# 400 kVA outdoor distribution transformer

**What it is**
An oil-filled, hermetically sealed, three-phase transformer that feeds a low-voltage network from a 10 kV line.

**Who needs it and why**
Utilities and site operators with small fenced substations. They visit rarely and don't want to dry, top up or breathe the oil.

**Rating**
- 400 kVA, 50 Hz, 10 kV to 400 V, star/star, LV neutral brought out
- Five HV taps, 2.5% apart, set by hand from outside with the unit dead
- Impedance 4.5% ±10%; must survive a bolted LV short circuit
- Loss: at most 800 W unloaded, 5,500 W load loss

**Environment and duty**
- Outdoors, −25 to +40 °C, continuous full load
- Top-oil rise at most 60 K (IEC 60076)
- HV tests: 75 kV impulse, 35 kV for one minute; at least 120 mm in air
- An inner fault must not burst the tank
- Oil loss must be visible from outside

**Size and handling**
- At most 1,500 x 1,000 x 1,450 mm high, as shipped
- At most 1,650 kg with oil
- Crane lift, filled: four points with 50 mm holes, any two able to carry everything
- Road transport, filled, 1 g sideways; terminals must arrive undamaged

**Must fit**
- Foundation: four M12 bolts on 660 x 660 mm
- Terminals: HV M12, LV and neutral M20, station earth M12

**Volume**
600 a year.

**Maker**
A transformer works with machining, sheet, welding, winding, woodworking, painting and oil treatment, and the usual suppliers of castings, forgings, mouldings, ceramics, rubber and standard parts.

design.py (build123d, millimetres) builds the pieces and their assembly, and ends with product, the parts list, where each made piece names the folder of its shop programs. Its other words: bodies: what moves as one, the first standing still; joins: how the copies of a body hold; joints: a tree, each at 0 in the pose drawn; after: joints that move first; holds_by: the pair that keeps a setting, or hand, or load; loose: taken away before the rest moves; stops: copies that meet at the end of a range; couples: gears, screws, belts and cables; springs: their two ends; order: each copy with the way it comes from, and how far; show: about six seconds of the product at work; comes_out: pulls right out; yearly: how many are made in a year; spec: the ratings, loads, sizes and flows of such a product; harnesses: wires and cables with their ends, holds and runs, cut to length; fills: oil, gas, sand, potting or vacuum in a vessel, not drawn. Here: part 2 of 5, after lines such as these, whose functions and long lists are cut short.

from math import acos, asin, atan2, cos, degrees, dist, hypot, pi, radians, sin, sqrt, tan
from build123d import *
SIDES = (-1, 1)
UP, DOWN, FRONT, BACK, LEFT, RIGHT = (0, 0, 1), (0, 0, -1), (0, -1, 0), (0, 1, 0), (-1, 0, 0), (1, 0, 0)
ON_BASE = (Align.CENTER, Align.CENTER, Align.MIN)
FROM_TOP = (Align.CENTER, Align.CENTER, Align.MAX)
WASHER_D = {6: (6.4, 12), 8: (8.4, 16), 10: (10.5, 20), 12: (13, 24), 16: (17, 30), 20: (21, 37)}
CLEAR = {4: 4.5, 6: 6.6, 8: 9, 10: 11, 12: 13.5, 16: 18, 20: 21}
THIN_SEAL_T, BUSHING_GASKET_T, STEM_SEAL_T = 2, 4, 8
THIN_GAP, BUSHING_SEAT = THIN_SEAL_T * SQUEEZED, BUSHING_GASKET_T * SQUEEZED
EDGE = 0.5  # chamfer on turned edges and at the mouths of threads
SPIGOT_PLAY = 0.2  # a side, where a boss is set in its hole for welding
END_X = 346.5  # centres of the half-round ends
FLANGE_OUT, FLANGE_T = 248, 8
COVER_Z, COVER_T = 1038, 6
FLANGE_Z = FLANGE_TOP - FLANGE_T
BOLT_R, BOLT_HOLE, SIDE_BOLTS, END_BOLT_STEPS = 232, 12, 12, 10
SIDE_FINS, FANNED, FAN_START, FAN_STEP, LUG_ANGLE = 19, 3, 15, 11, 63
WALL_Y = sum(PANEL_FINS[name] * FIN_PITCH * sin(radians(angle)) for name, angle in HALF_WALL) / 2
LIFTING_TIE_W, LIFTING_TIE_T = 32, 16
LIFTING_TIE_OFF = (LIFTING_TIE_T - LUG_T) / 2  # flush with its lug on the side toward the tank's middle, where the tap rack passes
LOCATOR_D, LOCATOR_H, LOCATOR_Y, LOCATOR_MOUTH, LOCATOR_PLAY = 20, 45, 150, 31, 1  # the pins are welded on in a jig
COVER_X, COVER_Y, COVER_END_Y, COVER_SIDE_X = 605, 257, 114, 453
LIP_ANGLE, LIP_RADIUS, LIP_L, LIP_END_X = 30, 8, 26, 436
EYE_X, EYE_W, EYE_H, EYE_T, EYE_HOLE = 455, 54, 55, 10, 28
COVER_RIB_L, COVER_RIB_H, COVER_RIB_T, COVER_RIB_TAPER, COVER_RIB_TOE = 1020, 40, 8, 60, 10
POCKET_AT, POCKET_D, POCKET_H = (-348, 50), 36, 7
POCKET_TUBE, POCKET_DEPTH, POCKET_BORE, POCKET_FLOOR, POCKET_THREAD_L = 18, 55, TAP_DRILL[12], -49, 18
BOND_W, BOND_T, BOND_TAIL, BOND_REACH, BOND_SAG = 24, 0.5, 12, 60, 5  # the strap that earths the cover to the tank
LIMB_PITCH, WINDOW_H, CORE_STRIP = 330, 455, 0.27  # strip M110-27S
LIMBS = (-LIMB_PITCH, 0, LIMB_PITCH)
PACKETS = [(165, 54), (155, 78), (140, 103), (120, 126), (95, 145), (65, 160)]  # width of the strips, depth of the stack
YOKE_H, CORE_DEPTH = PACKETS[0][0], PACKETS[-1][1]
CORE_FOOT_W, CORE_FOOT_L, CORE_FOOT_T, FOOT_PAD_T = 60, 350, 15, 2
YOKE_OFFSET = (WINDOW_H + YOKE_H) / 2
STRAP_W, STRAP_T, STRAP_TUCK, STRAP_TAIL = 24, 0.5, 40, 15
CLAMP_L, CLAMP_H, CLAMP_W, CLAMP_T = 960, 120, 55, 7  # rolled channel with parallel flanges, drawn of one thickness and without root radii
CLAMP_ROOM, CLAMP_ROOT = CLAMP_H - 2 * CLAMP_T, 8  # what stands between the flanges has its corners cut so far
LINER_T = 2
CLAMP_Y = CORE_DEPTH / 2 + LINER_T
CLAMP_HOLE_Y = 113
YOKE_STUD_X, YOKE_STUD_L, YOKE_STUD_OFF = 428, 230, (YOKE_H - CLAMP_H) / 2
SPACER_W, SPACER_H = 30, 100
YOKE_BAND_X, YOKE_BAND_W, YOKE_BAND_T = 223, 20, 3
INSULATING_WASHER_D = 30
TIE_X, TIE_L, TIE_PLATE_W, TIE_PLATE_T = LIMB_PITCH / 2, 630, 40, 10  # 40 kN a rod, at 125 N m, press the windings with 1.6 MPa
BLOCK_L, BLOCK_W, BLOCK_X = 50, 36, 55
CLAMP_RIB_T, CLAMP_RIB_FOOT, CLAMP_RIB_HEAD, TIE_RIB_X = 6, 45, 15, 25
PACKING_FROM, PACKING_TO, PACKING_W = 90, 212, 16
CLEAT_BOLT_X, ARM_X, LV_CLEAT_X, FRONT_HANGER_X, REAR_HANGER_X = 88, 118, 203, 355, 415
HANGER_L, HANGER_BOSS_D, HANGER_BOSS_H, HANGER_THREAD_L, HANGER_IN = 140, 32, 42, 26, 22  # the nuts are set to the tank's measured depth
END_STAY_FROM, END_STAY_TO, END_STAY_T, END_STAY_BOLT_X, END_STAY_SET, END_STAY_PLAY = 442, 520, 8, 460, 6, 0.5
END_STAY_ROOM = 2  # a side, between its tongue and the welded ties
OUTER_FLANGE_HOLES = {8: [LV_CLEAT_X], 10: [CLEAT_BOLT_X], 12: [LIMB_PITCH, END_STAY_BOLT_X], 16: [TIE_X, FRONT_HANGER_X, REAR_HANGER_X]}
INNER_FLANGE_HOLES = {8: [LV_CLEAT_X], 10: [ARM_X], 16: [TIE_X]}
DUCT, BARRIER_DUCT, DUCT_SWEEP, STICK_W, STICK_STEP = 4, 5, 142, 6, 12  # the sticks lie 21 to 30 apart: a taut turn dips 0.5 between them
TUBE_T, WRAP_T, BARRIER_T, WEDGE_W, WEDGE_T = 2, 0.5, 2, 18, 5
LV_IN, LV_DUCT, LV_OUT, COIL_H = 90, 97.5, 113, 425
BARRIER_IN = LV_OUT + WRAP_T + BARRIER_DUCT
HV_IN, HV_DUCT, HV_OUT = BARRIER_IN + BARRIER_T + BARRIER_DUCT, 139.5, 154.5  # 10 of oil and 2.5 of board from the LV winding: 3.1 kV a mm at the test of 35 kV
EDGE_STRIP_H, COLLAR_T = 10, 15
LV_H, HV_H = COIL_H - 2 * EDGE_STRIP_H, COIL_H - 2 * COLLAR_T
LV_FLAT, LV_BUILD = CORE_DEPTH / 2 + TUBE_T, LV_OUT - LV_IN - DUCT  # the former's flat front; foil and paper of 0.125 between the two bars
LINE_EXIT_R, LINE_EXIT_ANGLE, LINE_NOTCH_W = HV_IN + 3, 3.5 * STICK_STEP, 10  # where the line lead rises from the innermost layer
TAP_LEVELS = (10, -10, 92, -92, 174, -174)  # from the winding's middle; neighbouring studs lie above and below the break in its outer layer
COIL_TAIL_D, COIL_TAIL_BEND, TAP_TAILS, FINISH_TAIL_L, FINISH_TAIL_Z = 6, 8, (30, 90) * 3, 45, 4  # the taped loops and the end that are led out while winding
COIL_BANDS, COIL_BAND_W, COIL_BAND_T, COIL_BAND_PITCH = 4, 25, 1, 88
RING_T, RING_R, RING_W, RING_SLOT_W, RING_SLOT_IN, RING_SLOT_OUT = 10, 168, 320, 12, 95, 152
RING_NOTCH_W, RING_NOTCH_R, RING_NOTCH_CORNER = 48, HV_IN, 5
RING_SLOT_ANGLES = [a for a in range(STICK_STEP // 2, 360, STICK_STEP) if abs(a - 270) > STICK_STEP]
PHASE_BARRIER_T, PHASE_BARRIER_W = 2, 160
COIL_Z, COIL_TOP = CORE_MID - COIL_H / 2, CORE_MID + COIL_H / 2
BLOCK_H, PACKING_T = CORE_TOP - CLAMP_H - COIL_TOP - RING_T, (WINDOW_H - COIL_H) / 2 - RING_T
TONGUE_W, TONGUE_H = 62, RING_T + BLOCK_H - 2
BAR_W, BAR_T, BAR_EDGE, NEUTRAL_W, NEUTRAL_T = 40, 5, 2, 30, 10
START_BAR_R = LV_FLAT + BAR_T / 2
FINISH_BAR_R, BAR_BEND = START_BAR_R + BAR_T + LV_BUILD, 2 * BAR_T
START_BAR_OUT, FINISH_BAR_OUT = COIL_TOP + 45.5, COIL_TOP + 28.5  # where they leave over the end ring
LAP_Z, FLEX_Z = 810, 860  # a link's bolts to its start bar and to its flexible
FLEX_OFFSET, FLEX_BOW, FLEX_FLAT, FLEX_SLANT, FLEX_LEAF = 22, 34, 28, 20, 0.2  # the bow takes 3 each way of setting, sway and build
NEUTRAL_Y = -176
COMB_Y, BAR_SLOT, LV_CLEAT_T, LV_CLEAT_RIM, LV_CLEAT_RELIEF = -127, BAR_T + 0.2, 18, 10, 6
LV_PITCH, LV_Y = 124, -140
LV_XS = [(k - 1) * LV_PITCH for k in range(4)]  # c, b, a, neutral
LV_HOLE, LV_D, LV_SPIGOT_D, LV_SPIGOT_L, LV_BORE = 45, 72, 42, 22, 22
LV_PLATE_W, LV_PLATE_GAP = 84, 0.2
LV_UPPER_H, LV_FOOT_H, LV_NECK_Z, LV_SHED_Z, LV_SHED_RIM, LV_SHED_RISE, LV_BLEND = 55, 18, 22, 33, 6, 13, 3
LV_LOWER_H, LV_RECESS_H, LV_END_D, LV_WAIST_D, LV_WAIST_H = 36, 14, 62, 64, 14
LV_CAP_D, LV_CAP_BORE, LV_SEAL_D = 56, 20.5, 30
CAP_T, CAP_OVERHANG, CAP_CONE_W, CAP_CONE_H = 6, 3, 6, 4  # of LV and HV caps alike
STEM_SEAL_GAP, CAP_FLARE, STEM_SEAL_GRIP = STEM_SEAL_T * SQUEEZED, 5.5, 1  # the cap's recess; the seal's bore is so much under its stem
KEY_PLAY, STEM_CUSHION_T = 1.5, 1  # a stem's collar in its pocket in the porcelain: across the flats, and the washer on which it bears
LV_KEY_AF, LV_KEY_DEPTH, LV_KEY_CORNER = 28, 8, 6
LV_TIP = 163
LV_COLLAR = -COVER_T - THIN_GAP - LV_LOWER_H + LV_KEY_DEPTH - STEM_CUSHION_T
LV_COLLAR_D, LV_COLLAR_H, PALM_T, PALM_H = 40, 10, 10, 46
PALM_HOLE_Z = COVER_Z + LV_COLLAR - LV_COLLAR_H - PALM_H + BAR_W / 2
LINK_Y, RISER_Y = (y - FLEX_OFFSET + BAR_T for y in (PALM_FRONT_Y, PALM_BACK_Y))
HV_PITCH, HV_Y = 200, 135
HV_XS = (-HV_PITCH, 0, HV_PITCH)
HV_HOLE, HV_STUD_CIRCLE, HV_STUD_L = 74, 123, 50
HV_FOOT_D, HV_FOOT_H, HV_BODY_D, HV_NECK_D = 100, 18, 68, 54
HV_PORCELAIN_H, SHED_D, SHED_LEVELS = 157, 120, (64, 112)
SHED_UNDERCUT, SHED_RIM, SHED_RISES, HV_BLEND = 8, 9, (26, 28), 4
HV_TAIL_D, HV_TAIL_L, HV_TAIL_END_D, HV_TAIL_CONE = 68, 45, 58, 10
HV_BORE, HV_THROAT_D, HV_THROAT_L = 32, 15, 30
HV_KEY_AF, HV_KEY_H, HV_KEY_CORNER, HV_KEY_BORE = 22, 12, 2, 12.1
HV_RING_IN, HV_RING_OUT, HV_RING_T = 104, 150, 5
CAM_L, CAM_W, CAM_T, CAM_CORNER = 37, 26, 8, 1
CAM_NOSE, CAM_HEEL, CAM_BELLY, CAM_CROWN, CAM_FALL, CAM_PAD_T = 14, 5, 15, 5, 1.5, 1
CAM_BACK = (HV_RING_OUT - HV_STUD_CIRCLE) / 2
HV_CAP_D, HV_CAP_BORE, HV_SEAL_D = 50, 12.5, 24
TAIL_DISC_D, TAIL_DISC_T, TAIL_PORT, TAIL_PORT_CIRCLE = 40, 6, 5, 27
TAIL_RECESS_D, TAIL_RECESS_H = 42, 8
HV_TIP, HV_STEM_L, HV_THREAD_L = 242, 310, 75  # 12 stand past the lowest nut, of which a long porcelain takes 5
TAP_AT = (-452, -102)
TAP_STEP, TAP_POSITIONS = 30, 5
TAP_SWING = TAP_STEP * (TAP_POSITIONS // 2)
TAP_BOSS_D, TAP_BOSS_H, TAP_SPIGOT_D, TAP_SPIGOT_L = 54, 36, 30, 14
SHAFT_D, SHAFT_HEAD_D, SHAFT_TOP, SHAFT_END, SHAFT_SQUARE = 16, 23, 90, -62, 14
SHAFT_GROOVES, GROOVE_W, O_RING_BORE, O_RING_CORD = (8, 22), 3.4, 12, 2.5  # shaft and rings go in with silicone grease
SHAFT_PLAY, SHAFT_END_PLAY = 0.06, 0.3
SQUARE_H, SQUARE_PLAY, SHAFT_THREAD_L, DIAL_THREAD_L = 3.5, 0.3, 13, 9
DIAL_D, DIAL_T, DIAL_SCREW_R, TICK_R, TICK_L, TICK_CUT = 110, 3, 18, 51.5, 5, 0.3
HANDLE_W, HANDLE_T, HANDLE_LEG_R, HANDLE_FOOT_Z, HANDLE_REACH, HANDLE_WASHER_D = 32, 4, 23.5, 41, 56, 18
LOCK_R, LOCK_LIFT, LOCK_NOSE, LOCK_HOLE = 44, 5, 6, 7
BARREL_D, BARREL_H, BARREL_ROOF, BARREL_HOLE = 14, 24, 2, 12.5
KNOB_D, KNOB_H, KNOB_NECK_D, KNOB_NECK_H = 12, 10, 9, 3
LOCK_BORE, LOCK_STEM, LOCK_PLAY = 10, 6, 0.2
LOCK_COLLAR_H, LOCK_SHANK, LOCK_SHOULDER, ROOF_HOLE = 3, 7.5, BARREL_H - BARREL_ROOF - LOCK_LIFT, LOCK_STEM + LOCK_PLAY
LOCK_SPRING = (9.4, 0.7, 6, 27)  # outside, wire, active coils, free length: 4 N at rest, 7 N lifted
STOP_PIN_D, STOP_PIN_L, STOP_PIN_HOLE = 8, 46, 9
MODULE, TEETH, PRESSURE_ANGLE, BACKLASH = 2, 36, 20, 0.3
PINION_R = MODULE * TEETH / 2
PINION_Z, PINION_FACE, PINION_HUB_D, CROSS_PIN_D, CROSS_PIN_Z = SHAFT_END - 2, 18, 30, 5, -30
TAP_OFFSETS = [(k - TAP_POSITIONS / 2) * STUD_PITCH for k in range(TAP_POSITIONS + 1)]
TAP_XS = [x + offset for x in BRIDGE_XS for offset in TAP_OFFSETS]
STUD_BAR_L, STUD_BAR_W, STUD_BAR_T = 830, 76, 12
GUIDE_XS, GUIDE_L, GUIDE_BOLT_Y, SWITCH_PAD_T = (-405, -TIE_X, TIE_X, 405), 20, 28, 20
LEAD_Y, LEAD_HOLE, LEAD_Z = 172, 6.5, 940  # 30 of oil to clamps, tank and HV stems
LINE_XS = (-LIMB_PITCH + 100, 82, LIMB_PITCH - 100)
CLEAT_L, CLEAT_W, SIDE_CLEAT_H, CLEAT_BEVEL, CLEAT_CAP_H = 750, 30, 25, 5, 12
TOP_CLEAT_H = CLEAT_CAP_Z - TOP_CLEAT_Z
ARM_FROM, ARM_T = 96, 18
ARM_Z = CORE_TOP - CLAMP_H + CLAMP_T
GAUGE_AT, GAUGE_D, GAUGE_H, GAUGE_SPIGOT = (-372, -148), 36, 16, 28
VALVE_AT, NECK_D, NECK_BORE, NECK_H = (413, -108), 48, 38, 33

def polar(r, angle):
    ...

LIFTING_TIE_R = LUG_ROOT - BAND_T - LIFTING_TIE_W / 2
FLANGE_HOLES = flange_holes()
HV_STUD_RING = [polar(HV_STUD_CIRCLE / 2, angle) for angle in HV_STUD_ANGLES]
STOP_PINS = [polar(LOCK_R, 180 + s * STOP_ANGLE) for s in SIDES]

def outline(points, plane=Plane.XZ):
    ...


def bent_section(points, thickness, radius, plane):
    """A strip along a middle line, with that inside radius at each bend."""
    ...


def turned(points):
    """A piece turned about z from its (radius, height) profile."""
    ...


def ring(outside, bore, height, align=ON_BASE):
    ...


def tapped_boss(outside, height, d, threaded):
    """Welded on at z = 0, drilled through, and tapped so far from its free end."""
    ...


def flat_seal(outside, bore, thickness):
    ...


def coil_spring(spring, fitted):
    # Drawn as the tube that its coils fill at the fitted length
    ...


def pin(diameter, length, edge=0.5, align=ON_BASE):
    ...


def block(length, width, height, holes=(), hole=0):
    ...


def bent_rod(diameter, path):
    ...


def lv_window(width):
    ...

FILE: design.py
def make_cover():
    """Its top is z = 0; both long edges are bent down to shed water."""
    bend = Axis((0, COVER_Y, -COVER_T - LIP_RADIUS), (-1, 0, 0))
    lip_plan = outline([(-COVER_SIDE_X, COVER_Y), (COVER_SIDE_X, COVER_Y), (LIP_END_X, COVER_Y + LIP_L), (-LIP_END_X, COVER_Y + LIP_L)], Plane.XY)
    edge = outline([(-COVER_SIDE_X, -COVER_T), (COVER_SIDE_X, -COVER_T), (COVER_SIDE_X, 0), (-COVER_SIDE_X, 0)], Plane.XZ.offset(-COVER_Y))
    half = [(COVER_SIDE_X, -COVER_Y), (COVER_X, -COVER_END_Y), (COVER_X, COVER_END_Y), (COVER_SIDE_X, COVER_Y)]
    openings = [(FLANGE_HOLES, BOLT_HOLE), ([(x, HV_Y) for x in HV_XS], HV_HOLE),
                ([TAP_AT], TAP_SPIGOT_D), ([GAUGE_AT], GAUGE_SPIGOT), ([VALVE_AT], NECK_BORE), ([POCKET_AT], POCKET_TUBE)]
    with BuildPart() as piece:
        revolve(edge, bend, LIP_ANGLE)
        extrude(lip_plan.rotate(bend, LIP_ANGLE), COVER_T, dir=(0, -sin(radians(LIP_ANGLE)), -cos(radians(LIP_ANGLE))))
        mirror(about=Plane.XZ)
        with BuildSketch():
            Polygon(*half, *[(-x, -y) for x, y in half], align=None)
            add(lv_window(LV_PLATE_W + 2 * LV_PLATE_GAP), mode=Mode.SUBTRACT)
            for places, diameter in openings:
                with Locations(*places):
                    Circle(diameter / 2, mode=Mode.SUBTRACT)
        extrude(amount=-COVER_T)
    return piece.part


def make_lv_plate():
    """Non-magnetic, and welded flush into the cover, so that no steel closes round a single LV stem."""
    with BuildPart() as piece:
        extrude(lv_window(LV_PLATE_W), -COVER_T)
        with Locations(*[(x, LV_Y) for x in LV_XS]):
            Hole(LV_HOLE / 2)
    return piece.part


def make_cover_rib():
    """Under the cover from eye to eye; it keeps the cover flat while the active part hangs on it."""
    half, foot = COVER_RIB_L / 2, COVER_RIB_L / 2 - COVER_RIB_TAPER
    with BuildPart() as piece:
        with BuildSketch(Plane.XZ):
            Polygon((0, 0), (0, -COVER_RIB_H), (foot, -COVER_RIB_H), (half, -COVER_RIB_TOE), (half, 0), align=None)
            mirror(about=Plane.YZ)
        extrude(amount=COVER_RIB_T / 2, both=True)
    return piece.part


def make_cover_eye():
    centre = EYE_H - EYE_W / 2
    with BuildPart() as piece:
        with BuildSketch(Plane.XZ):
            Rectangle(EYE_W, centre, align=(Align.CENTER, Align.MIN))
            with Locations((0, centre)):
                Circle(EYE_W / 2)
                Circle(EYE_HOLE / 2, mode=Mode.SUBTRACT)
        extrude(amount=EYE_T / 2, both=True)
    return piece.part


def make_thermometer_pocket():
    """Closed below, so that it is opened without opening the tank."""
    r, tube, bore, end = POCKET_D / 2, POCKET_TUBE / 2 - SPIGOT_PLAY, POCKET_BORE / 2, POCKET_H - POCKET_THREAD_L
    return turned([(0, -POCKET_DEPTH), (tube - 2, -POCKET_DEPTH), (tube, 2 - POCKET_DEPTH), (tube, 0), (r, 0), (r, POCKET_H - EDGE), (r - EDGE, POCKET_H),
                   (6 + EDGE, POCKET_H), (6, POCKET_H - EDGE), (6, end), (bore, end), (bore, POCKET_FLOOR), (0, POCKET_FLOOR - bore * tan(radians(20)))])


def make_bonding_strap():
    """From under a cover bolt's head, at the origin, round the cover's lip to its nut; both seats are kept free of paint."""
    top, bottom = BOND_T / 2, FLANGE_Z - COVER_Z - BOND_T / 2
    line = [(-BOND_TAIL, top), (BOND_REACH, top), (BOND_REACH, bottom - BOND_SAG), (FLANGE_OUT - BOLT_R, bottom), (-BOND_TAIL, bottom)]
    with BuildPart() as piece:
        extrude(bent_section(line, BOND_T, 1, Plane.YZ), BOND_W / 2, both=True)
        Hole(CLEAR[10] / 2)
    return piece.part


def make_hanger_boss():
    return tapped_boss(HANGER_BOSS_D, HANGER_BOSS_H, 16, HANGER_THREAD_L)


GUIDE_HOLES = [(0, s * GUIDE_BOLT_Y) for s in SIDES]


def make_switch_pad():
    return block(GUIDE_L, STUD_BAR_W, SWITCH_PAD_T, GUIDE_HOLES, 8)


# ---------------------------------------------------------------- core and frame

def stepped(points, section):
    """Packets of strip, stacked along y, with that mitred outline; section is the plane across the strips."""
    # Drawn solid and butted; the sheets are laid singly and overlap in steps at each mitre
    with BuildPart() as piece:
        with BuildSketch(section):
            for width, depth in PACKETS:
                Rectangle(width, depth)
        extrude(amount=CLAMP_L / 2, both=True)
        extrude(outline(points), CORE_DEPTH, both=True, mode=Mode.INTERSECT)
    return piece.part


def make_outer_limb():
    h = YOKE_H
    return stepped([(-h, h - YOKE_OFFSET), (h, -h - YOKE_OFFSET), (h, h + YOKE_OFFSET), (-h, YOKE_OFFSET - h)], Plane.XY)


def make_middle_limb():
    h, tip = YOKE_H, YOKE_OFFSET
    return stepped([(0, -tip), (h, h - tip), (h, tip - h), (0, tip), (-h, tip - h), (-h, h - tip)], Plane.XY)


def yoke(toward):
    """Its mitres and the middle limb's notch open up (1) or down (-1)."""
    h = YOKE_H
    points = [(-LIMB_PITCH - h, -h), (LIMB_PITCH + h, -h), (LIMB_PITCH - 0.6 * h, 0.6 * h), (0.6 * h, 0.6 * h), (0, 0), (-0.6 * h, 0.6 * h), (0.6 * h - LIMB_PITCH, 0.6 * h)]
    return stepped([(x, toward * z) for x, z in points], Plane.ZY)


def make_bottom_yoke():
    return yoke(1)


def make_top_yoke():
    with BuildPart() as piece:
        add(yoke(-1))
        with Locations((CLEAT_BOLT_X, -(PACKETS[0][1] + STRAP_T) / 2, YOKE_H / 2)):  # the earth strap is tucked between two packets
            Box(STRAP_W + 2, STRAP_T, STRAP_TUCK + 1, align=FROM_TOP, mode=Mode.SUBTRACT)
    return piece.part


def make_core_strap():
    """Earths the core at one place; its bolt hole is the origin."""
    tuck = CLAMP_HOLE_Y - (PACKETS[0][1] + STRAP_T) / 2
    with BuildPart() as piece:
        extrude(bent_section([(-STRAP_TAIL, STRAP_T / 2), (tuck, STRAP_T / 2), (tuck, -STRAP_TUCK)], STRAP_T, 1, Plane.YZ), STRAP_W / 2, both=True)
        Hole(CLEAR[10] / 2)
    return piece.part


def make_yoke_clamp():
    """A channel with the back of its web at y = 0 and the coils toward +z; all four are drilled alike. Its studs pass outside the core, so the tie rods can draw it onto the coils."""
    with BuildPart() as piece:
        with BuildSketch(Plane.YZ):
            Rectangle(CLAMP_W, CLAMP_H, align=(Align.MIN, Align.CENTER))
            with Locations((CLAMP_T, 0)):
                Rectangle(CLAMP_W, CLAMP_ROOM, align=(Align.MIN, Align.CENTER), mode=Mode.SUBTRACT)
        extrude(amount=CLAMP_L / 2, both=True)
        for z, row in ((-CLAMP_ROOM / 2, OUTER_FLANGE_HOLES), (CLAMP_H / 2, INNER_FLANGE_HOLES)):
            for d, xs in row.items():
                with Locations(*[(s * x, CLAMP_HOLE_Y - CLAMP_Y, z) for x in xs for s in SIDES]):
                    Hole(CLEAR[d] / 2, CLAMP_T)
        with Locations(Plane.XZ), Locations(*[(s * YOKE_STUD_X, YOKE_STUD_OFF) for s in SIDES]):
            Hole(CLEAR[16] / 2)
    return piece.part


def make_clamp_rib():
    """Welded into the channel over each press block and on both sides of each tie rod; the web is y = 0."""
    with BuildPart() as piece:
        with BuildSketch(Plane.YZ) as plate:
            Polygon((0, -CLAMP_ROOM / 2), (CLAMP_RIB_HEAD, -CLAMP_ROOM / 2), (CLAMP_RIB_FOOT, CLAMP_ROOM / 2), (0, CLAMP_ROOM / 2), align=None)
            chamfer(plate.vertices().group_by(Axis.X)[0], CLAMP_ROOT)
        extrude(amount=CLAMP_RIB_T / 2, both=True)
    return piece.part


def make_tie_plate():
    """Under a tie rod's nut, from rib to rib."""
    return block(2 * TIE_RIB_X - CLAMP_RIB_T, TIE_PLATE_W, TIE_PLATE_T, [(0, 0)], CLEAR[16])


def make_clamp_liner():
    return block(CLAMP_L, CLAMP_H, LINER_T, [(s * YOKE_STUD_X, YOKE_STUD_OFF) for s in SIDES], CLEAR[16])


def make_clamp_spacer():
    """Cut to the depth of the stack, it stands between two clamps beyond their stud, which then can't bow them off the yoke."""
    return block(SPACER_W, CORE_DEPTH, SPACER_H)


def make_yoke_packing():
    """Fills a window between the end rings and the yoke, which so takes its share of a short circuit's thrust."""
    return block(PACKING_TO - PACKING_FROM, PACKING_W, PACKING_T)


def make_end_stay():
    """Across the top clamps' ends, with x from the centre of the tank's end. Its tongue leads it between two lifting ties; its slots let it be pushed out until its slanted shoulders bear on their edges, which holds it both ways."""
    edge, angle, reach = LIFTING_TIE_R - LIFTING_TIE_W / 2, 90 - LUG_ANGLE, END_STAY_TO - END_STAY_FROM
    tongue = (Rot(0, 0, angle) * Pos(edge, LIFTING_TIE_OFF - LIFTING_TIE_T / 2, 0)).position.Y - END_STAY_ROOM
    with BuildPart() as piece:
        with BuildSketch():
            with Locations((END_STAY_FROM - END_X, 0)):
                Rectangle(reach, 2 * (CLAMP_Y + CLAMP_W), align=(Align.MIN, Align.CENTER))
            with PolarLocations(edge - END_STAY_PLAY, 2, -angle, 2 * angle, endpoint=True):
                Rectangle(reach, WALL_Y, align=(Align.MIN, Align.CENTER), mode=Mode.SUBTRACT)
            with Locations((END_STAY_FROM - END_X, 0)):
                RectangleRounded(reach, 2 * tongue, END_STAY_T / 2, align=(Align.MIN, Align.CENTER))
            with Locations(*[(END_STAY_BOLT_X - END_X, s * CLAMP_HOLE_Y) for s in SIDES]):
                SlotCenterToCenter(END_STAY_SET, CLEAR[12], mode=Mode.SUBTRACT)
        extrude(amount=END_STAY_T)
    return piece.part


def make_yoke_band():
    """Resin-glass tape, wound tight round a yoke and its two clamps at each window; the yoke's back is y = 0."""
    half = [(CLAMP_Y + CLAMP_W, 0), (CLAMP_Y + CLAMP_W, CLAMP_H), (PACKETS[0][1] / 2, YOKE_H)]
    former = outline(half + [(-x, y) for x, y in reversed(half)], Plane.XY)
    with BuildPart() as piece:
        with BuildSketch():
            add(former)
            offset(amount=YOKE_BAND_T)
            add(former, mode=Mode.SUBTRACT)
        extrude(amount=YOKE_BAND_W / 2, both=True)
    return piece.part


def make_insulating_washer():
    """Packs the top cleat up to the yoke bands."""
    return ring(INSULATING_WASHER_D, CLEAR[10], YOKE_BAND_T)


def make_core_foot():
    """The countersinks find the tank's pins."""
    with BuildPart() as piece:
        Box(CORE_FOOT_W, CORE_FOOT_L, CORE_FOOT_T, align=ON_BASE)
        with GridLocations(0, 2 * CLAMP_HOLE_Y, 1, 2):
            Hole(6)
        with Locations(-Plane.XY), GridLocations(0, 2 * LOCATOR_Y, 1, 2):
            CounterSinkHole(LOCATOR_D / 2, LOCATOR_MOUTH / 2, counter_sink_angle=90)
    return piece.part


def make_foot_pad():
    return block(CORE_FOOT_W, 2 * (CLAMP_Y + CLAMP_W), FOOT_PAD_T, [(0, s * CLAMP_HOLE_Y) for s in SIDES], CLEAR[12])


def make_yoke_block():
    """Stands on a foot pad and carries the yoke's narrower packets, one on each step."""
    with BuildPart() as piece:
        with BuildSketch(Plane.YZ):
            for (_, inner), (width, outer) in zip(PACKETS, PACKETS[1:]):
                with Locations((inner / 2, 0)):
                    Rectangle((outer - inner) / 2, (YOKE_H - width) / 2, align=Align.MIN)
        extrude(amount=BLOCK_L / 2, both=True)
    return piece.part


def make_press_block():
    return block(BLOCK_L, BLOCK_W, BLOCK_H)


# ---------------------------------------------------------------- coils

def flatted(radius, flat):
    """A circle with a flat toward the front."""
    with BuildSketch() as sketch:
        Circle(radius)
        split(bisect_by=Plane.XZ.offset(flat), keep=Keep.BOTTOM)
    return sketch.sketch


def ducted(inside, duct, outside, height):
    """A coil's ring with an oil duct on each side; front and back, where the leads lie, are solid."""
    # Turns and layer paper are drawn as one body
    section = outline([(duct, 0), (duct + DUCT, 0), (duct + DUCT, height), (duct, height)])
    with BuildPart() as piece:
        add(ring(2 * outside, 2 * inside, height))
        for side in (0, 180):
            revolve(section.rotate(Axis.Z, side - DUCT_SWEEP / 2), Axis.Z, DUCT_SWEEP, mode=Mode.SUBTRACT)
    return piece.part


def lv_coil(height):
    """The bars are welded to the foil's ends, and lie sunk in the two flats at the front."""
    with BuildPart() as piece:
        add(ducted(LV_FLAT - TUBE_T, LV_DUCT, LV_OUT, height))
        split(bisect_by=Plane.XZ.offset(FINISH_BAR_R + BAR_T / 2), keep=Keep.BOTTOM)
        extrude(flatted(LV_IN, LV_FLAT), height, mode=Mode.SUBTRACT)
        with Locations((0, -START_BAR_R), (0, -FINISH_BAR_R)):
            Box(BAR_W, BAR_T, height, align=ON_BASE, mode=Mode.SUBTRACT)
    return piece.part


def make_lv_winding():
    return lv_coil(LV_H)


def make_edge_strip():
    """The turn paper's margin beyond the foil, with a strip of the foil's thickness wound into it; it takes the clamping force."""
    return lv_coil(EDGE_STRIP_H)


def make_lv_wrap():
    """Paper over the last turn, padded over the finish bar."""
    with BuildPart() as piece:
        Cylinder(LV_OUT + WRAP_T, COIL_H, align=ON_BASE)
        extrude(flatted(LV_OUT, FINISH_BAR_R + BAR_T / 2), COIL_H, mode=Mode.SUBTRACT)
    return piece.part


def make_hv_winding():
    """Six tap loops stand out at the back and turn up, and the last turn's end turns down, so that all joints are made and taped clear of the turns."""
    tails = [(x, HV_H / 2 + level, rise) for x, level, rise in zip(TAP_OFFSETS, TAP_LEVELS, TAP_TAILS)] + [(0, FINISH_TAIL_Z, -FINISH_TAIL_L)]
    with BuildPart() as piece:
        add(ducted(HV_IN, HV_DUCT, HV_OUT, HV_H))
        for x, z, rise in tails:
            with BuildLine(mode=Mode.PRIVATE) as path:
                FilletPolyline((x, sqrt((HV_OUT - COIL_TAIL_D) ** 2 - x ** 2), z), (x, LEAD_Y, z), (x, LEAD_Y, z + rise), radius=COIL_TAIL_BEND)
            add(bent_rod(COIL_TAIL_D, path.wire()))
    return piece.part


def make_hv_collar():
    """Fills the HV winding up to the coil's height; its slots carry the winding's ducts on, and one of its notches passes the line lead."""
    middle = HV_DUCT + DUCT / 2
    with BuildPart() as piece:
        with BuildSketch():
            Circle(HV_OUT)
            Circle(HV_IN, mode=Mode.SUBTRACT)
            for side in (0, 180):
                with BuildLine(mode=Mode.PRIVATE) as duct:
                    CenterArc((0, 0), middle, side - DUCT_SWEEP / 2, DUCT_SWEEP)
                SlotArc(duct.edge(), DUCT, mode=Mode.SUBTRACT)
            with PolarLocations(HV_IN, 2, LINE_EXIT_ANGLE, 180 - 2 * LINE_EXIT_ANGLE, endpoint=True):
                SlotCenterToCenter(2 * (LINE_EXIT_R - HV_IN), LINE_NOTCH_W, mode=Mode.SUBTRACT)
        extrude(amount=COLLAR_T)
    return piece.part


def make_coil_band():
    """Resin-glass tape, wound tight over the HV winding's last layer against the bursting force of a short circuit."""
    return ring(2 * (HV_OUT + COIL_BAND_T), 2 * HV_OUT, COIL_BAND_W, Align.CENTER)


def make_core_tube():
    """Its flat bears on the limb, against three wedges, and makes room for the LV bars; it is padded behind the rear wedge. A tongue rises between start bar and core."""
    with BuildPart() as piece:
        extrude(flatted(LV_IN, LV_FLAT), COIL_H)
        with BuildSketch():
            Circle(LV_IN - TUBE_T)
            with Locations((0, WEDGE_T / 2)):
                Rectangle(2 * LV_IN, CORE_DEPTH + WEDGE_T, mode=Mode.INTERSECT)
        extrude(amount=COIL_H, mode=Mode.SUBTRACT)
        with Locations((0, TUBE_T / 2 - LV_FLAT, COIL_H)):
            Box(TONGUE_W, TUBE_T, TONGUE_H, align=ON_BASE)
    return piece.part


def make_barrier_tube():
    return ring(2 * (BARRIER_IN + BARRIER_T), 2 * BARRIER_IN, COIL_H)


def make_limb_wedge():
    return block(WEDGE_T, WEDGE_W, COIL_H)


def make_duct_stick():
    return block(DUCT, STICK_W, COIL_H)


def make_barrier_stick():
    return block(BARRIER_DUCT, STICK_W, COIL_H)


def make_end_ring():
    """Slots and the notch, which passes the LV bars, open every channel between two sticks to the oil."""
    with BuildPart() as piece:
        with BuildSketch():
            Circle(RING_R)
            Rectangle(LIMB_PITCH - PHASE_BARRIER_T, RING_W, mode=Mode.INTERSECT)
            Circle(LV_IN - TUBE_T, mode=Mode.SUBTRACT)
            with Locations((0, -LV_IN)):
                RectangleRounded(RING_NOTCH_W, 2 * (RING_NOTCH_R - LV_IN), RING_NOTCH_CORNER, mode=Mode.SUBTRACT)
            with Locations(*[Rot(0, 0, angle) for angle in RING_SLOT_ANGLES]), Locations(((RING_SLOT_IN + RING_SLOT_OUT) / 2, 0)):
                SlotOverall(RING_SLOT_OUT - RING_SLOT_IN, RING_SLOT_W, mode=Mode.SUBTRACT)
        extrude(amount=RING_T)
    return piece.part


def make_phase_barrier():
    return block(PHASE_BARRIER_T, PHASE_BARRIER_W, COIL_H + 2 * RING_T)


# ---------------------------------------------------------------- bars and cleats

def bent_bar(corners, *bolts):
    """Bent the flat way along the corners, from an upright start; a bolt is its place, its way and its thread."""
    with BuildPart() as piece:
        with BuildLine():
            FilletPolyline(corners, radius=BAR_BEND)
        with BuildSketch(Plane(corners[0], x_dir=(1, 0, 0))):
            RectangleRounded(BAR_W, BAR_T, BAR_EDGE)
        sweep()
        for at, way, d in bolts:
            with Locations(Plane(at, z_dir=way)):
                Cylinder(CLEAR[d] / 2, 2 * BAR_T, mode=Mode.SUBTRACT)
    return piece.part


NEUTRAL_BOLT_XS = (*LIMBS, LV_XS[3])
NEUTRAL_Z = FINISH_BAR_OUT - BAR_T / 2 - NEUTRAL_T
# The bars are of round-edged stock; their origin is the foot of the coil's axis
START_BAR_PATH, FINISH_BAR_PATH, RISER_PATH = ([Vector(0, y, z - COIL_Z) for y, z in path] for path in (
    [(-START_BAR_R, COIL_Z + EDGE_STRIP_H), (-START_BAR_R, START_BAR_OUT), (LINK_Y + BAR_T, START_BAR_OUT), (LINK_Y + BAR_T, LAP_Z + BAR_W / 2)],
    [(-FINISH_BAR_R, COIL_Z + EDGE_STRIP_H), (-FINISH_BAR_R, FINISH_BAR_OUT), (NEUTRAL_Y - NEUTRAL_W / 2, FINISH_BAR_OUT)],
    [(RISER_Y, FLEX_Z + BAR_W / 2), (RISER_Y, FINISH_BAR_OUT), (NEUTRAL_Y - NEUTRAL_W / 2, FINISH_BAR_OUT)]))
LAP_HOLE, NEUTRAL_HOLE, RISER_HOLE = ((Vector(0, y, z - COIL_Z), way, d) for y, z, way, d in (
    (LINK_Y + BAR_T, LAP_Z, FRONT, 12), (NEUTRAL_Y, FINISH_BAR_OUT, UP, 10), (RISER_Y, FLEX_Z, FRONT, 12)))


def make_start_bar():
    """From the inner end of the foil up to its link."""
    return bent_bar(START_BAR_PATH, LAP_HOLE)


def make_finish_bar():
    """From the outer end of the foil to the neutral bar."""
    return bent_bar(FINISH_BAR_PATH, NEUTRAL_HOLE)


def make_neutral_bar():
    """The star point: between two coils it carries a whole phase's current."""
    return block(2 * LIMB_PITCH + BAR_W, NEUTRAL_W, NEUTRAL_T, [(x, 0) for x in NEUTRAL_BOLT_XS], CLEAR[10])


def make_neutral_riser():
    """Stands on the neutral bar and rises behind a link to the neutral's flexible."""
    return bent_bar(RISER_PATH, NEUTRAL_HOLE, RISER_HOLE)


def make_outer_link():
    """From an outer coil's start bar, at the origin, through a cleat and up under its stem."""
    top = (LIMB_PITCH - LV_PITCH, FLEX_Z - LAP_Z)
    with BuildPart() as piece:
        extrude(bent_section([(-BAR_W / 2, 0), (top[0], 0), (top[0], top[1] + BAR_W / 2)], BAR_W, BAR_T, Plane.XZ), BAR_T / 2, both=True)
        with Locations(Plane.XZ), Locations((0, 0), top):
            Hole(CLEAR[12] / 2)
    return piece.part


def make_middle_link():
    rise = FLEX_Z - LAP_Z
    with BuildPart() as piece:
        with BuildSketch(Plane.XZ), Locations((0, rise / 2)):
            Rectangle(BAR_W, rise + BAR_W)
            with GridLocations(0, rise, 1, 2):
                Circle(CLEAR[12] / 2, mode=Mode.SUBTRACT)
        extrude(amount=BAR_T / 2, both=True)
    return piece.part


def make_lv_flexible():
    """From a stem's palm, at the origin, in a bow down to its bar, so that no force of the bars reaches the porcelain."""
    # Its leaves, press-welded at both ends, are drawn as one body
    foot = FLEX_Z - PALM_HOLE_Z
    line = [(0, BAR_W / 2), (0, -FLEX_FLAT), (-FLEX_BOW, -FLEX_FLAT - FLEX_SLANT), (-FLEX_BOW, foot + FLEX_FLAT + FLEX_BOW - FLEX_OFFSET),
            (-FLEX_OFFSET, foot + FLEX_FLAT), (-FLEX_OFFSET, foot - BAR_W / 2)]
    with BuildPart() as piece:
        extrude(bent_section(line, BAR_T, BAR_BEND - BAR_T / 2, Plane.YZ), BAR_W / 2, both=True)
        with Locations(Plane.XZ), Locations((0, 0), (0, foot)):
            Hole(CLEAR[12] / 2)
    return piece.part


def make_bar_comb():
    """Stands on the end ring between two press blocks, and holds start and finish bar against each other's thrust."""
    width = 2 * BLOCK_X - BLOCK_L
    with BuildPart() as piece:
        with BuildSketch(Plane.XZ):
            Rectangle(width, BLOCK_H, align=(Align.CENTER, Align.MIN))
            with Locations(*[(-(BAR_W + BAR_T) / 2, z - COIL_TOP - RING_T) for z in (START_BAR_OUT, FINISH_BAR_OUT)]):
                SlotOverall(width, BAR_SLOT, align=(Align.MIN, Align.CENTER), mode=Mode.SUBTRACT)
        extrude(amount=LV_CLEAT_T / 2, both=True)
    return piece.part

def make_lv_cleat():
    """Bolted between the front clamp's flanges, with its bolt's foot at the origin; a window holds an outer link, and a fork the neutral bar."""
    web, tip, front = CLAMP_HOLE_Y - CLAMP_Y - CLAMP_T, CLAMP_HOLE_Y - CLAMP_Y - CLAMP_W, CLAMP_HOLE_Y + NEUTRAL_Y - NEUTRAL_W / 2
    leg, bottom, link = tip - LV_CLEAT_RELIEF, NEUTRAL_Z - LV_CLEAT_RIM - ARM_Z, LAP_Z - ARM_Z
    with BuildPart() as piece:
        with BuildSketch(Plane.YZ) as plate:
            Polygon((web, 0), (web, CLAMP_ROOM), (tip, CLAMP_ROOM), (front, link + BAR_W / 2), (front, bottom), (leg, bottom), (leg, 0), align=None)
            chamfer(plate.vertices().group_by(Axis.X)[-1], CLAMP_ROOT)
            fillet(plate.vertices().sort_by_distance((leg, 0))[0], LV_CLEAT_RELIEF / 2)
            with Locations((CLAMP_HOLE_Y + LINK_Y, link)):
                SlotCenterToCenter(BAR_W, BAR_SLOT, rotation=90, mode=Mode.SUBTRACT)
            with Locations((front, NEUTRAL_Z + NEUTRAL_T / 2 - ARM_Z)):
                SlotCenterToCenter(2 * NEUTRAL_W, NEUTRAL_T + BAR_SLOT - BAR_T, mode=Mode.SUBTRACT)
        extrude(amount=LV_CLEAT_T / 2, both=True)
        Hole(CLEAR[8] / 2)
    return piece.part


CLEAT_HOLES, ARM_HOLES = ([(s * x, 0) for s in SIDES] for x in (CLEAT_BOLT_X, ARM_X))


def make_cleat_arm():
    """Reaches from the rear clamp's lower flange, at the origin, out under the side cleat."""
    with BuildPart() as piece:
        with Locations((0, ARM_FROM - CLAMP_HOLE_Y)):
            Box(CLEAT_W, LEAD_Y + CLEAT_W / 2 - ARM_FROM, ARM_T, align=(Align.CENTER, Align.MIN, Align.MIN))
        with Locations((0, 0), (0, LEAD_Y - CLAMP_HOLE_Y)):
            Hole(CLEAR[10] / 2)
    return piece.part


def make_side_cleat():
    """Its rear edges are bevelled, so that it glances off the tank's mouth."""
    with BuildPart() as piece:
        add(block(CLEAT_L, CLEAT_W, SIDE_CLEAT_H, ARM_HOLES, CLEAR[10]))
        chamfer(piece.edges().filter_by(Axis.X).group_by(Axis.Y)[-1], CLEAT_BEVEL)
        with Locations(*[(x, 0) for x in (*TAP_XS, *LINE_XS)]):
            Hole(LEAD_HOLE / 2)
    return piece.part


def make_top_cleat():
    """The tap leads are laid into its open slots, which the cap then closes."""
    with BuildPart() as piece:
        add(block(CLEAT_L, CLEAT_W, TOP_CLEAT_H, CLEAT_HOLES, CLEAR[10]))
        with Locations(*[(x, 0, TOP_CLEAT_H) for x in TAP_XS]):
            Box(LEAD_HOLE, CLEAT_W, LEAD_HOLE, align=FROM_TOP, mode=Mode.SUBTRACT)
    return piece.part


def make_cleat_cap():
    return block(CLEAT_L, CLEAT_W, CLEAT_CAP_H, CLEAT_HOLES, CLEAR[10])


# ---------------------------------------------------------------- bushings

def make_hv_insulator():
    """Its foot's underside is z = 0; two sheds with drip edges, a tail through the cover, and a square pocket under the head that keys the stem."""
    foot, body, neck, shed, tail = HV_FOOT_D / 2, HV_BODY_D / 2, HV_NECK_D / 2, SHED_D / 2, HV_TAIL_D / 2
    top, head, bore, throat = HV_PORCELAIN_H, HV_CAP_D / 2 - CAP_OVERHANG, HV_BORE / 2, HV_THROAT_D / 2
    recess, roof, pocket = TAIL_RECESS_D / 2, TAIL_RECESS_H - HV_TAIL_L, top - HV_THROAT_L - STEM_CUSHION_T - HV_KEY_H
    sheds = [point for z, rise, under, over in zip(SHED_LEVELS, SHED_RISES, (body, neck), (neck, head))
             for point in ((under, z + SHED_UNDERCUT), (shed, z), (shed, z + SHED_RIM), (over, z + rise))]
    with BuildPart() as piece:
        with BuildSketch(Plane.XZ) as profile:
            Polygon((bore, roof), (recess, roof), (recess, -HV_TAIL_L), (HV_TAIL_END_D / 2, -HV_TAIL_L), (tail, HV_TAIL_CONE - HV_TAIL_L), (tail, 0),
                    (foot - 1, 0), (foot, 1), (foot, HV_FOOT_H - 1), (foot - 1, HV_FOOT_H), (body + 2, HV_FOOT_H), (body, HV_FOOT_H + 2), *sheds,
                    (head, top - 2), (head - 2, top), (throat, top), (throat, pocket), (bore, pocket), align=None)
            fillet([v for v in profile.vertices() if any(dist((v.X, v.Y), p) < 0.01 for p in sheds)], HV_BLEND)
        revolve(axis=Axis.Z)
        with BuildSketch(Plane.XY.offset(pocket)):
            RectangleRounded(HV_KEY_AF + KEY_PLAY, HV_KEY_AF + KEY_PLAY, HV_KEY_CORNER + KEY_PLAY / 2)
        extrude(amount=HV_KEY_H + STEM_CUSHION_T, mode=Mode.SUBTRACT)
    return piece.part


def make_hv_gasket():
    return flat_seal(HV_FOOT_D, HV_TAIL_D, BUSHING_GASKET_T)


def make_clamp_ring():
    with BuildPart() as piece:
        add(ring(HV_RING_OUT, HV_RING_IN, HV_RING_T))
        with Locations(*HV_STUD_RING):
            Hole(CLEAR[10] / 2)
    return piece.part


def make_clamp_cam():
    """A rocker with its stud at the origin: the ring bears only on its crown, so the nose follows the insulator's foot while the heel stands on the cover."""
    # 15 N m on the nut gives 3 kN on the nose, and the gasket its squeeze. The nose catches 10, of which play and the porcelain's scatter take 4
    back, heel = CAM_BACK, -CAM_PAD_T - HV_FOOT_H - BUSHING_SEAT
    tip, shoulder = back - CAM_L, CAM_T - CAM_FALL
    with BuildPart() as piece:
        with BuildSketch(Plane.XZ) as section:
            Polygon((tip, 0), (tip + CAM_NOSE, 0), (tip + CAM_NOSE, -CAM_BELLY), (back - CAM_HEEL, -CAM_BELLY), (back - CAM_HEEL, heel), (back, heel),
                    (back, shoulder), (CAM_CROWN / 2, CAM_T), (-CAM_CROWN / 2, CAM_T), (tip, shoulder), align=None)
            fillet([v for v in section.vertices() if v.Y < CAM_T - CAM_FALL / 2], CAM_CORNER)
        extrude(amount=CAM_W / 2, both=True)
        Hole(CLEAR[10] / 2)
    return piece.part


def make_cam_pad():
    """Keeps the nose's metal off the glaze."""
    return block(CAM_NOSE - 2 * CAM_CORNER, CAM_W, CAM_PAD_T)


def make_hv_stem():
    return pin(12, HV_STEM_L, 1, FROM_TOP)


def keyed(length, width, corner, bore, height):
    with BuildPart() as piece:
        with BuildSketch():
            RectangleRounded(length, width, corner)
        extrude(amount=height)
        Hole(bore / 2)
    return piece.part


def make_stem_collar():
    """Silver-soldered to the HV stem; the seal nut draws it up into the porcelain's pocket."""
    return keyed(HV_KEY_AF, HV_KEY_AF, HV_KEY_CORNER, HV_KEY_BORE, HV_KEY_H)


def make_hv_stem_cushion():
    return keyed(HV_KEY_AF, HV_KEY_AF, HV_KEY_CORNER, WASHER_D[12][0], STEM_CUSHION_T)


def make_tail_disc():
    """Centres the stem in the insulator's tail and lets oil into the bore; its nut is only finger-tight, and it slides as the stem grows."""
    with BuildPart() as piece:
        add(ring(TAIL_DISC_D, HV_CAP_BORE, TAIL_DISC_T))
        with PolarLocations(TAIL_PORT_CIRCLE / 2, 4):
            Hole(TAIL_PORT / 2)
    return piece.part


def stem_cap(diameter, bore, seal):
    """Its coned recess, whose roof is z = 0, presses the seal onto stem and porcelain; its rim stops on the porcelain."""
    r = diameter / 2
    return turned([(bore / 2, 0), (seal / 2, 0), (seal / 2 + CAP_FLARE, -STEM_SEAL_GAP), (r, -STEM_SEAL_GAP), (r, CAP_T - CAP_CONE_H),
                   (r - CAP_CONE_W, CAP_T), (bore / 2, CAP_T)])


def make_hv_cap():
    return stem_cap(HV_CAP_D, HV_CAP_BORE, HV_SEAL_D)


def make_hv_stem_seal():
    return flat_seal(HV_SEAL_D, 12 - STEM_SEAL_GRIP, STEM_SEAL_T)


def make_lv_insulator():
    """The half in the air; its spigot passes through the cover into the other half."""
    r, neck, spigot, bore, top = LV_D / 2, LV_CAP_D / 2 - CAP_OVERHANG, LV_SPIGOT_D / 2, LV_BORE / 2, LV_UPPER_H
    shed = [(r, LV_FOOT_H), (neck, LV_NECK_Z), (neck, LV_SHED_Z), (r - 1, LV_SHED_Z), (r - 1, LV_SHED_Z + LV_SHED_RIM), (neck, LV_SHED_Z + LV_SHED_RISE)]
    with BuildPart() as piece:
        with BuildSketch(Plane.XZ) as profile:
            Polygon((bore, -LV_SPIGOT_L), (spigot - 1, -LV_SPIGOT_L), (spigot, 1 - LV_SPIGOT_L), (spigot, 0), (r - 1, 0), (r, 1), *shed,
                    (neck, top - 2), (neck - 2, top), (bore, top), align=None)
            fillet([v for v in profile.vertices() if any(dist((v.X, v.Y), p) < 0.01 for p in shed)], LV_BLEND)
        revolve(axis=Axis.Z)
    return piece.part


def make_lv_inner_insulator():
    """The half in the oil; its top is z = 0, and the pocket in its end keys the stem."""
    r, recess, bore, h = LV_D / 2, LV_HOLE / 2, LV_BORE / 2, LV_LOWER_H
    with BuildPart() as piece:
        revolve(outline([(bore, -h), (LV_END_D / 2, -h), (LV_WAIST_D / 2, LV_WAIST_H - h), (r, -LV_RECESS_H), (r, -1), (r - 1, 0),
                         (recess, 0), (recess, -LV_RECESS_H), (bore, -LV_RECESS_H)]), Axis.Z)
        with BuildSketch(Plane.XY.offset(-h)):
            RectangleRounded(LV_COLLAR_D + KEY_PLAY, LV_KEY_AF + KEY_PLAY, LV_KEY_CORNER)
        extrude(amount=LV_KEY_DEPTH, mode=Mode.SUBTRACT)
    return piece.part


def make_lv_stem_cushion():
    return ring(LV_KEY_AF, LV_CAP_BORE, STEM_CUSHION_T)


def make_lv_gasket():
    return flat_seal(LV_D, LV_SPIGOT_D, BUSHING_GASKET_T)


def make_lv_cushion():
    return flat_seal(LV_D, LV_SPIGOT_D, THIN_SEAL_T)


def make_lv_stem():
    """The top of the collar, which has two flats, is z = 0; under it a palm takes a bar end 40 wide."""
    length, end = LV_TIP - LV_COLLAR, -LV_COLLAR_H - PALM_H
    with BuildPart() as piece:
        revolve(outline([(0, end), (LV_COLLAR_D / 2, end), (LV_COLLAR_D / 2, 0), (10, 0), (10, length - 1.5), (8.5, length), (0, length)]), Axis.Z)
        for across, height in ((PALM_T, PALM_H), (LV_KEY_AF, -end)):
            with Locations(*[(0, s * (across + LV_COLLAR_D) / 2, end) for s in SIDES]):
                Box(2 * LV_COLLAR_D, LV_COLLAR_D, height, align=ON_BASE, mode=Mode.SUBTRACT)
        with Locations(Plane.XZ), Locations((0, end + BAR_W / 2)):
            Hole(CLEAR[12] / 2)
    return piece.part


def make_lv_cap():
    return stem_cap(LV_CAP_D, LV_CAP_BORE, LV_SEAL_D)


def make_lv_stem_seal():
    return flat_seal(LV_SEAL_D, 20 - STEM_SEAL_GRIP, STEM_SEAL_T)


# ---------------------------------------------------------------- tap drive; z = 0 is the top of the cover

def make_tap_boss():
    r, spigot, bore = TAP_BOSS_D / 2, TAP_SPIGOT_D / 2 - SPIGOT_PLAY, SHAFT_D / 2
    with BuildPart() as piece:
        revolve(outline([(bore, -TAP_SPIGOT_L), (spigot, -TAP_SPIGOT_L), (spigot, 0), (r, 0), (r, TAP_BOSS_H), (bore + 1, TAP_BOSS_H), (bore, TAP_BOSS_H - 2.5)]), Axis.Z)
        with Locations(*[(0, s * DIAL_SCREW_R, TAP_BOSS_H) for s in SIDES]):
            Hole(2, DIAL_THREAD_L)
    return piece.part


def make_tap_shaft():
    r, head, top = (SHAFT_D - SHAFT_PLAY) / 2, SHAFT_HEAD_D / 2, SHAFT_TOP + SQUARE_H
    root, half = O_RING_BORE / 2, GROOVE_W / 2
    grooves = [p for z in SHAFT_GROOVES for p in ((r, z - half), (root, z - half), (root, z + half), (r, z + half))]
    with BuildPart() as piece:
        revolve(outline([(0, SHAFT_END), (r - 1, SHAFT_END), (r, SHAFT_END + 1), *grooves, (r, TAP_BOSS_H), (head, TAP_BOSS_H), (head, SHAFT_TOP), (0, SHAFT_TOP)]), Axis.Z)
        with Locations((0, 0, SHAFT_TOP)):
            Box(SHAFT_SQUARE - SQUARE_PLAY, SHAFT_SQUARE - SQUARE_PLAY, SQUARE_H, align=ON_BASE)
        with Locations((0, 0, top)):
            Hole(3, SHAFT_THREAD_L)
        with Locations(Plane.YZ), Locations((0, CROSS_PIN_Z)):
            Hole(CROSS_PIN_D / 2)
    return piece.part


def make_dial():
    """One hole and one engraved tick for each tap."""
    with BuildPart() as piece:
        add(ring(DIAL_D, SHAFT_HEAD_D + 1, DIAL_T))
        with PolarLocations(LOCK_R, TAP_POSITIONS, 180 - TAP_SWING, 2 * TAP_SWING, endpoint=True):
            Hole(LOCK_HOLE / 2)
            with Locations((TICK_R - LOCK_R, 0, DIAL_T)):
                Box(TICK_L, TICK_CUT, TICK_CUT, align=FROM_TOP, mode=Mode.SUBTRACT)
        with Locations(*STOP_PINS):
            Hole(STOP_PIN_HOLE / 2)
        with GridLocations(0, 2 * DIAL_SCREW_R, 1, 2):
            Hole(CLEAR[4] / 2)
    return piece.part


def make_stop_pin():
    return pin(STOP_PIN_D, STOP_PIN_L, 0)


def make_tap_handle():
    """A cranked strip: its eye sits on the shaft's square, its foot carries the lock over the dial."""
    top, foot = SHAFT_TOP + HANDLE_T / 2, HANDLE_FOOT_Z + HANDLE_T / 2
    with BuildPart() as piece:
        extrude(bent_section([(0, top), (-HANDLE_LEG_R, top), (-HANDLE_LEG_R, foot), (-HANDLE_REACH, foot)], HANDLE_T, HANDLE_T, Plane.XZ), HANDLE_W / 2, both=True)
        with Locations((0, 0, top)):
            Cylinder(HANDLE_W / 2, HANDLE_T)
            Box(SHAFT_SQUARE, SHAFT_SQUARE, HANDLE_T, mode=Mode.SUBTRACT)
        with Locations((-LOCK_R, 0, foot)):
            Hole(BARREL_HOLE / 2)
    return piece.part


# The lock's barrel and pin have z = 0 on top of the handle's foot.
def make_lock_barrel():
    r, spigot, bore, roof = BARREL_D / 2, BARREL_HOLE / 2 - SPIGOT_PLAY, LOCK_BORE / 2, BARREL_H - BARREL_ROOF
    return turned([(bore, -HANDLE_T), (spigot, -HANDLE_T), (spigot, 0), (r, 0), (r, BARREL_H - 1), (r - 1, BARREL_H),
                   (ROOF_HOLE / 2, BARREL_H), (ROOF_HOLE / 2, roof), (bore, roof)])


def make_lock_pin():
    nose, collar, shank, stem = LOCK_NOSE / 2, (LOCK_BORE - LOCK_PLAY) / 2, LOCK_SHANK / 2, LOCK_STEM / 2
    tip, top = TAP_BOSS_H - HANDLE_FOOT_Z - HANDLE_T, BARREL_H + KNOB_H
    return turned([(0, tip), (nose - 0.6, tip), (nose, tip + 0.6), (nose, -HANDLE_T), (collar, -HANDLE_T), (collar, LOCK_COLLAR_H), (shank, LOCK_COLLAR_H),
                   (shank, LOCK_SHOULDER), (stem, LOCK_SHOULDER), (stem, top - EDGE), (stem - EDGE, top), (0, top)])


def make_lock_knob():
    r, neck, bore = KNOB_D / 2, KNOB_NECK_D / 2, LOCK_STEM / 2
    return turned([(bore, 0), (neck, 0), (neck, KNOB_NECK_H), (r, KNOB_NECK_H + r - neck), (r, KNOB_H - 1), (r - 1, KNOB_H), (bore, KNOB_H)])


def make_lock_spring():
    return coil_spring(LOCK_SPRING, BARREL_H - BARREL_ROOF - LOCK_COLLAR_H)


def make_pinion():
    base, root, tip = PINION_R * cos(radians(PRESSURE_ANGLE)), PINION_R - 1.25 * MODULE, PINION_R + MODULE

    def half_tooth(r):
        """Half the tooth's angle at that radius, on its involute."""
        a, b = radians(PRESSURE_ANGLE), acos(min(base / r, 1))
        return degrees((pi * MODULE / 2 - BACKLASH) / (2 * PINION_R) + tan(a) - a - tan(b) + b)

    radii = (root, PINION_R - MODULE / 2, PINION_R + MODULE / 4, tip)
    with BuildPart() as piece:
        with BuildSketch(Plane.XY.offset(PINION_Z)):
            with BuildLine():
                for k in range(TEETH):
                    middle = k * 360 / TEETH
                    rising, falling = ([polar(r, middle + s * half_tooth(r)) for r in radii] for s in SIDES)
                    Spline(rising)
                    ThreePointArc(rising[-1], polar(tip, middle), falling[-1])
                    Spline(falling)
                    ThreePointArc(falling[0], polar(root, middle + 180 / TEETH), polar(root, middle + 360 / TEETH - half_tooth(root)))
            make_face()
        extrude(amount=PINION_FACE)
        with Locations((0, 0, SHAFT_END)):  # the hub keeps the shaft down
            Cylinder(PINION_HUB_D / 2, -TAP_SPIGOT_L - SHAFT_END_PLAY - SHAFT_END, align=ON_BASE)
        Hole(SHAFT_D / 2)
        with Locations(Plane.YZ), Locations((0, CROSS_PIN_Z)):
            Hole(CROSS_PIN_D / 2)
    return piece.part
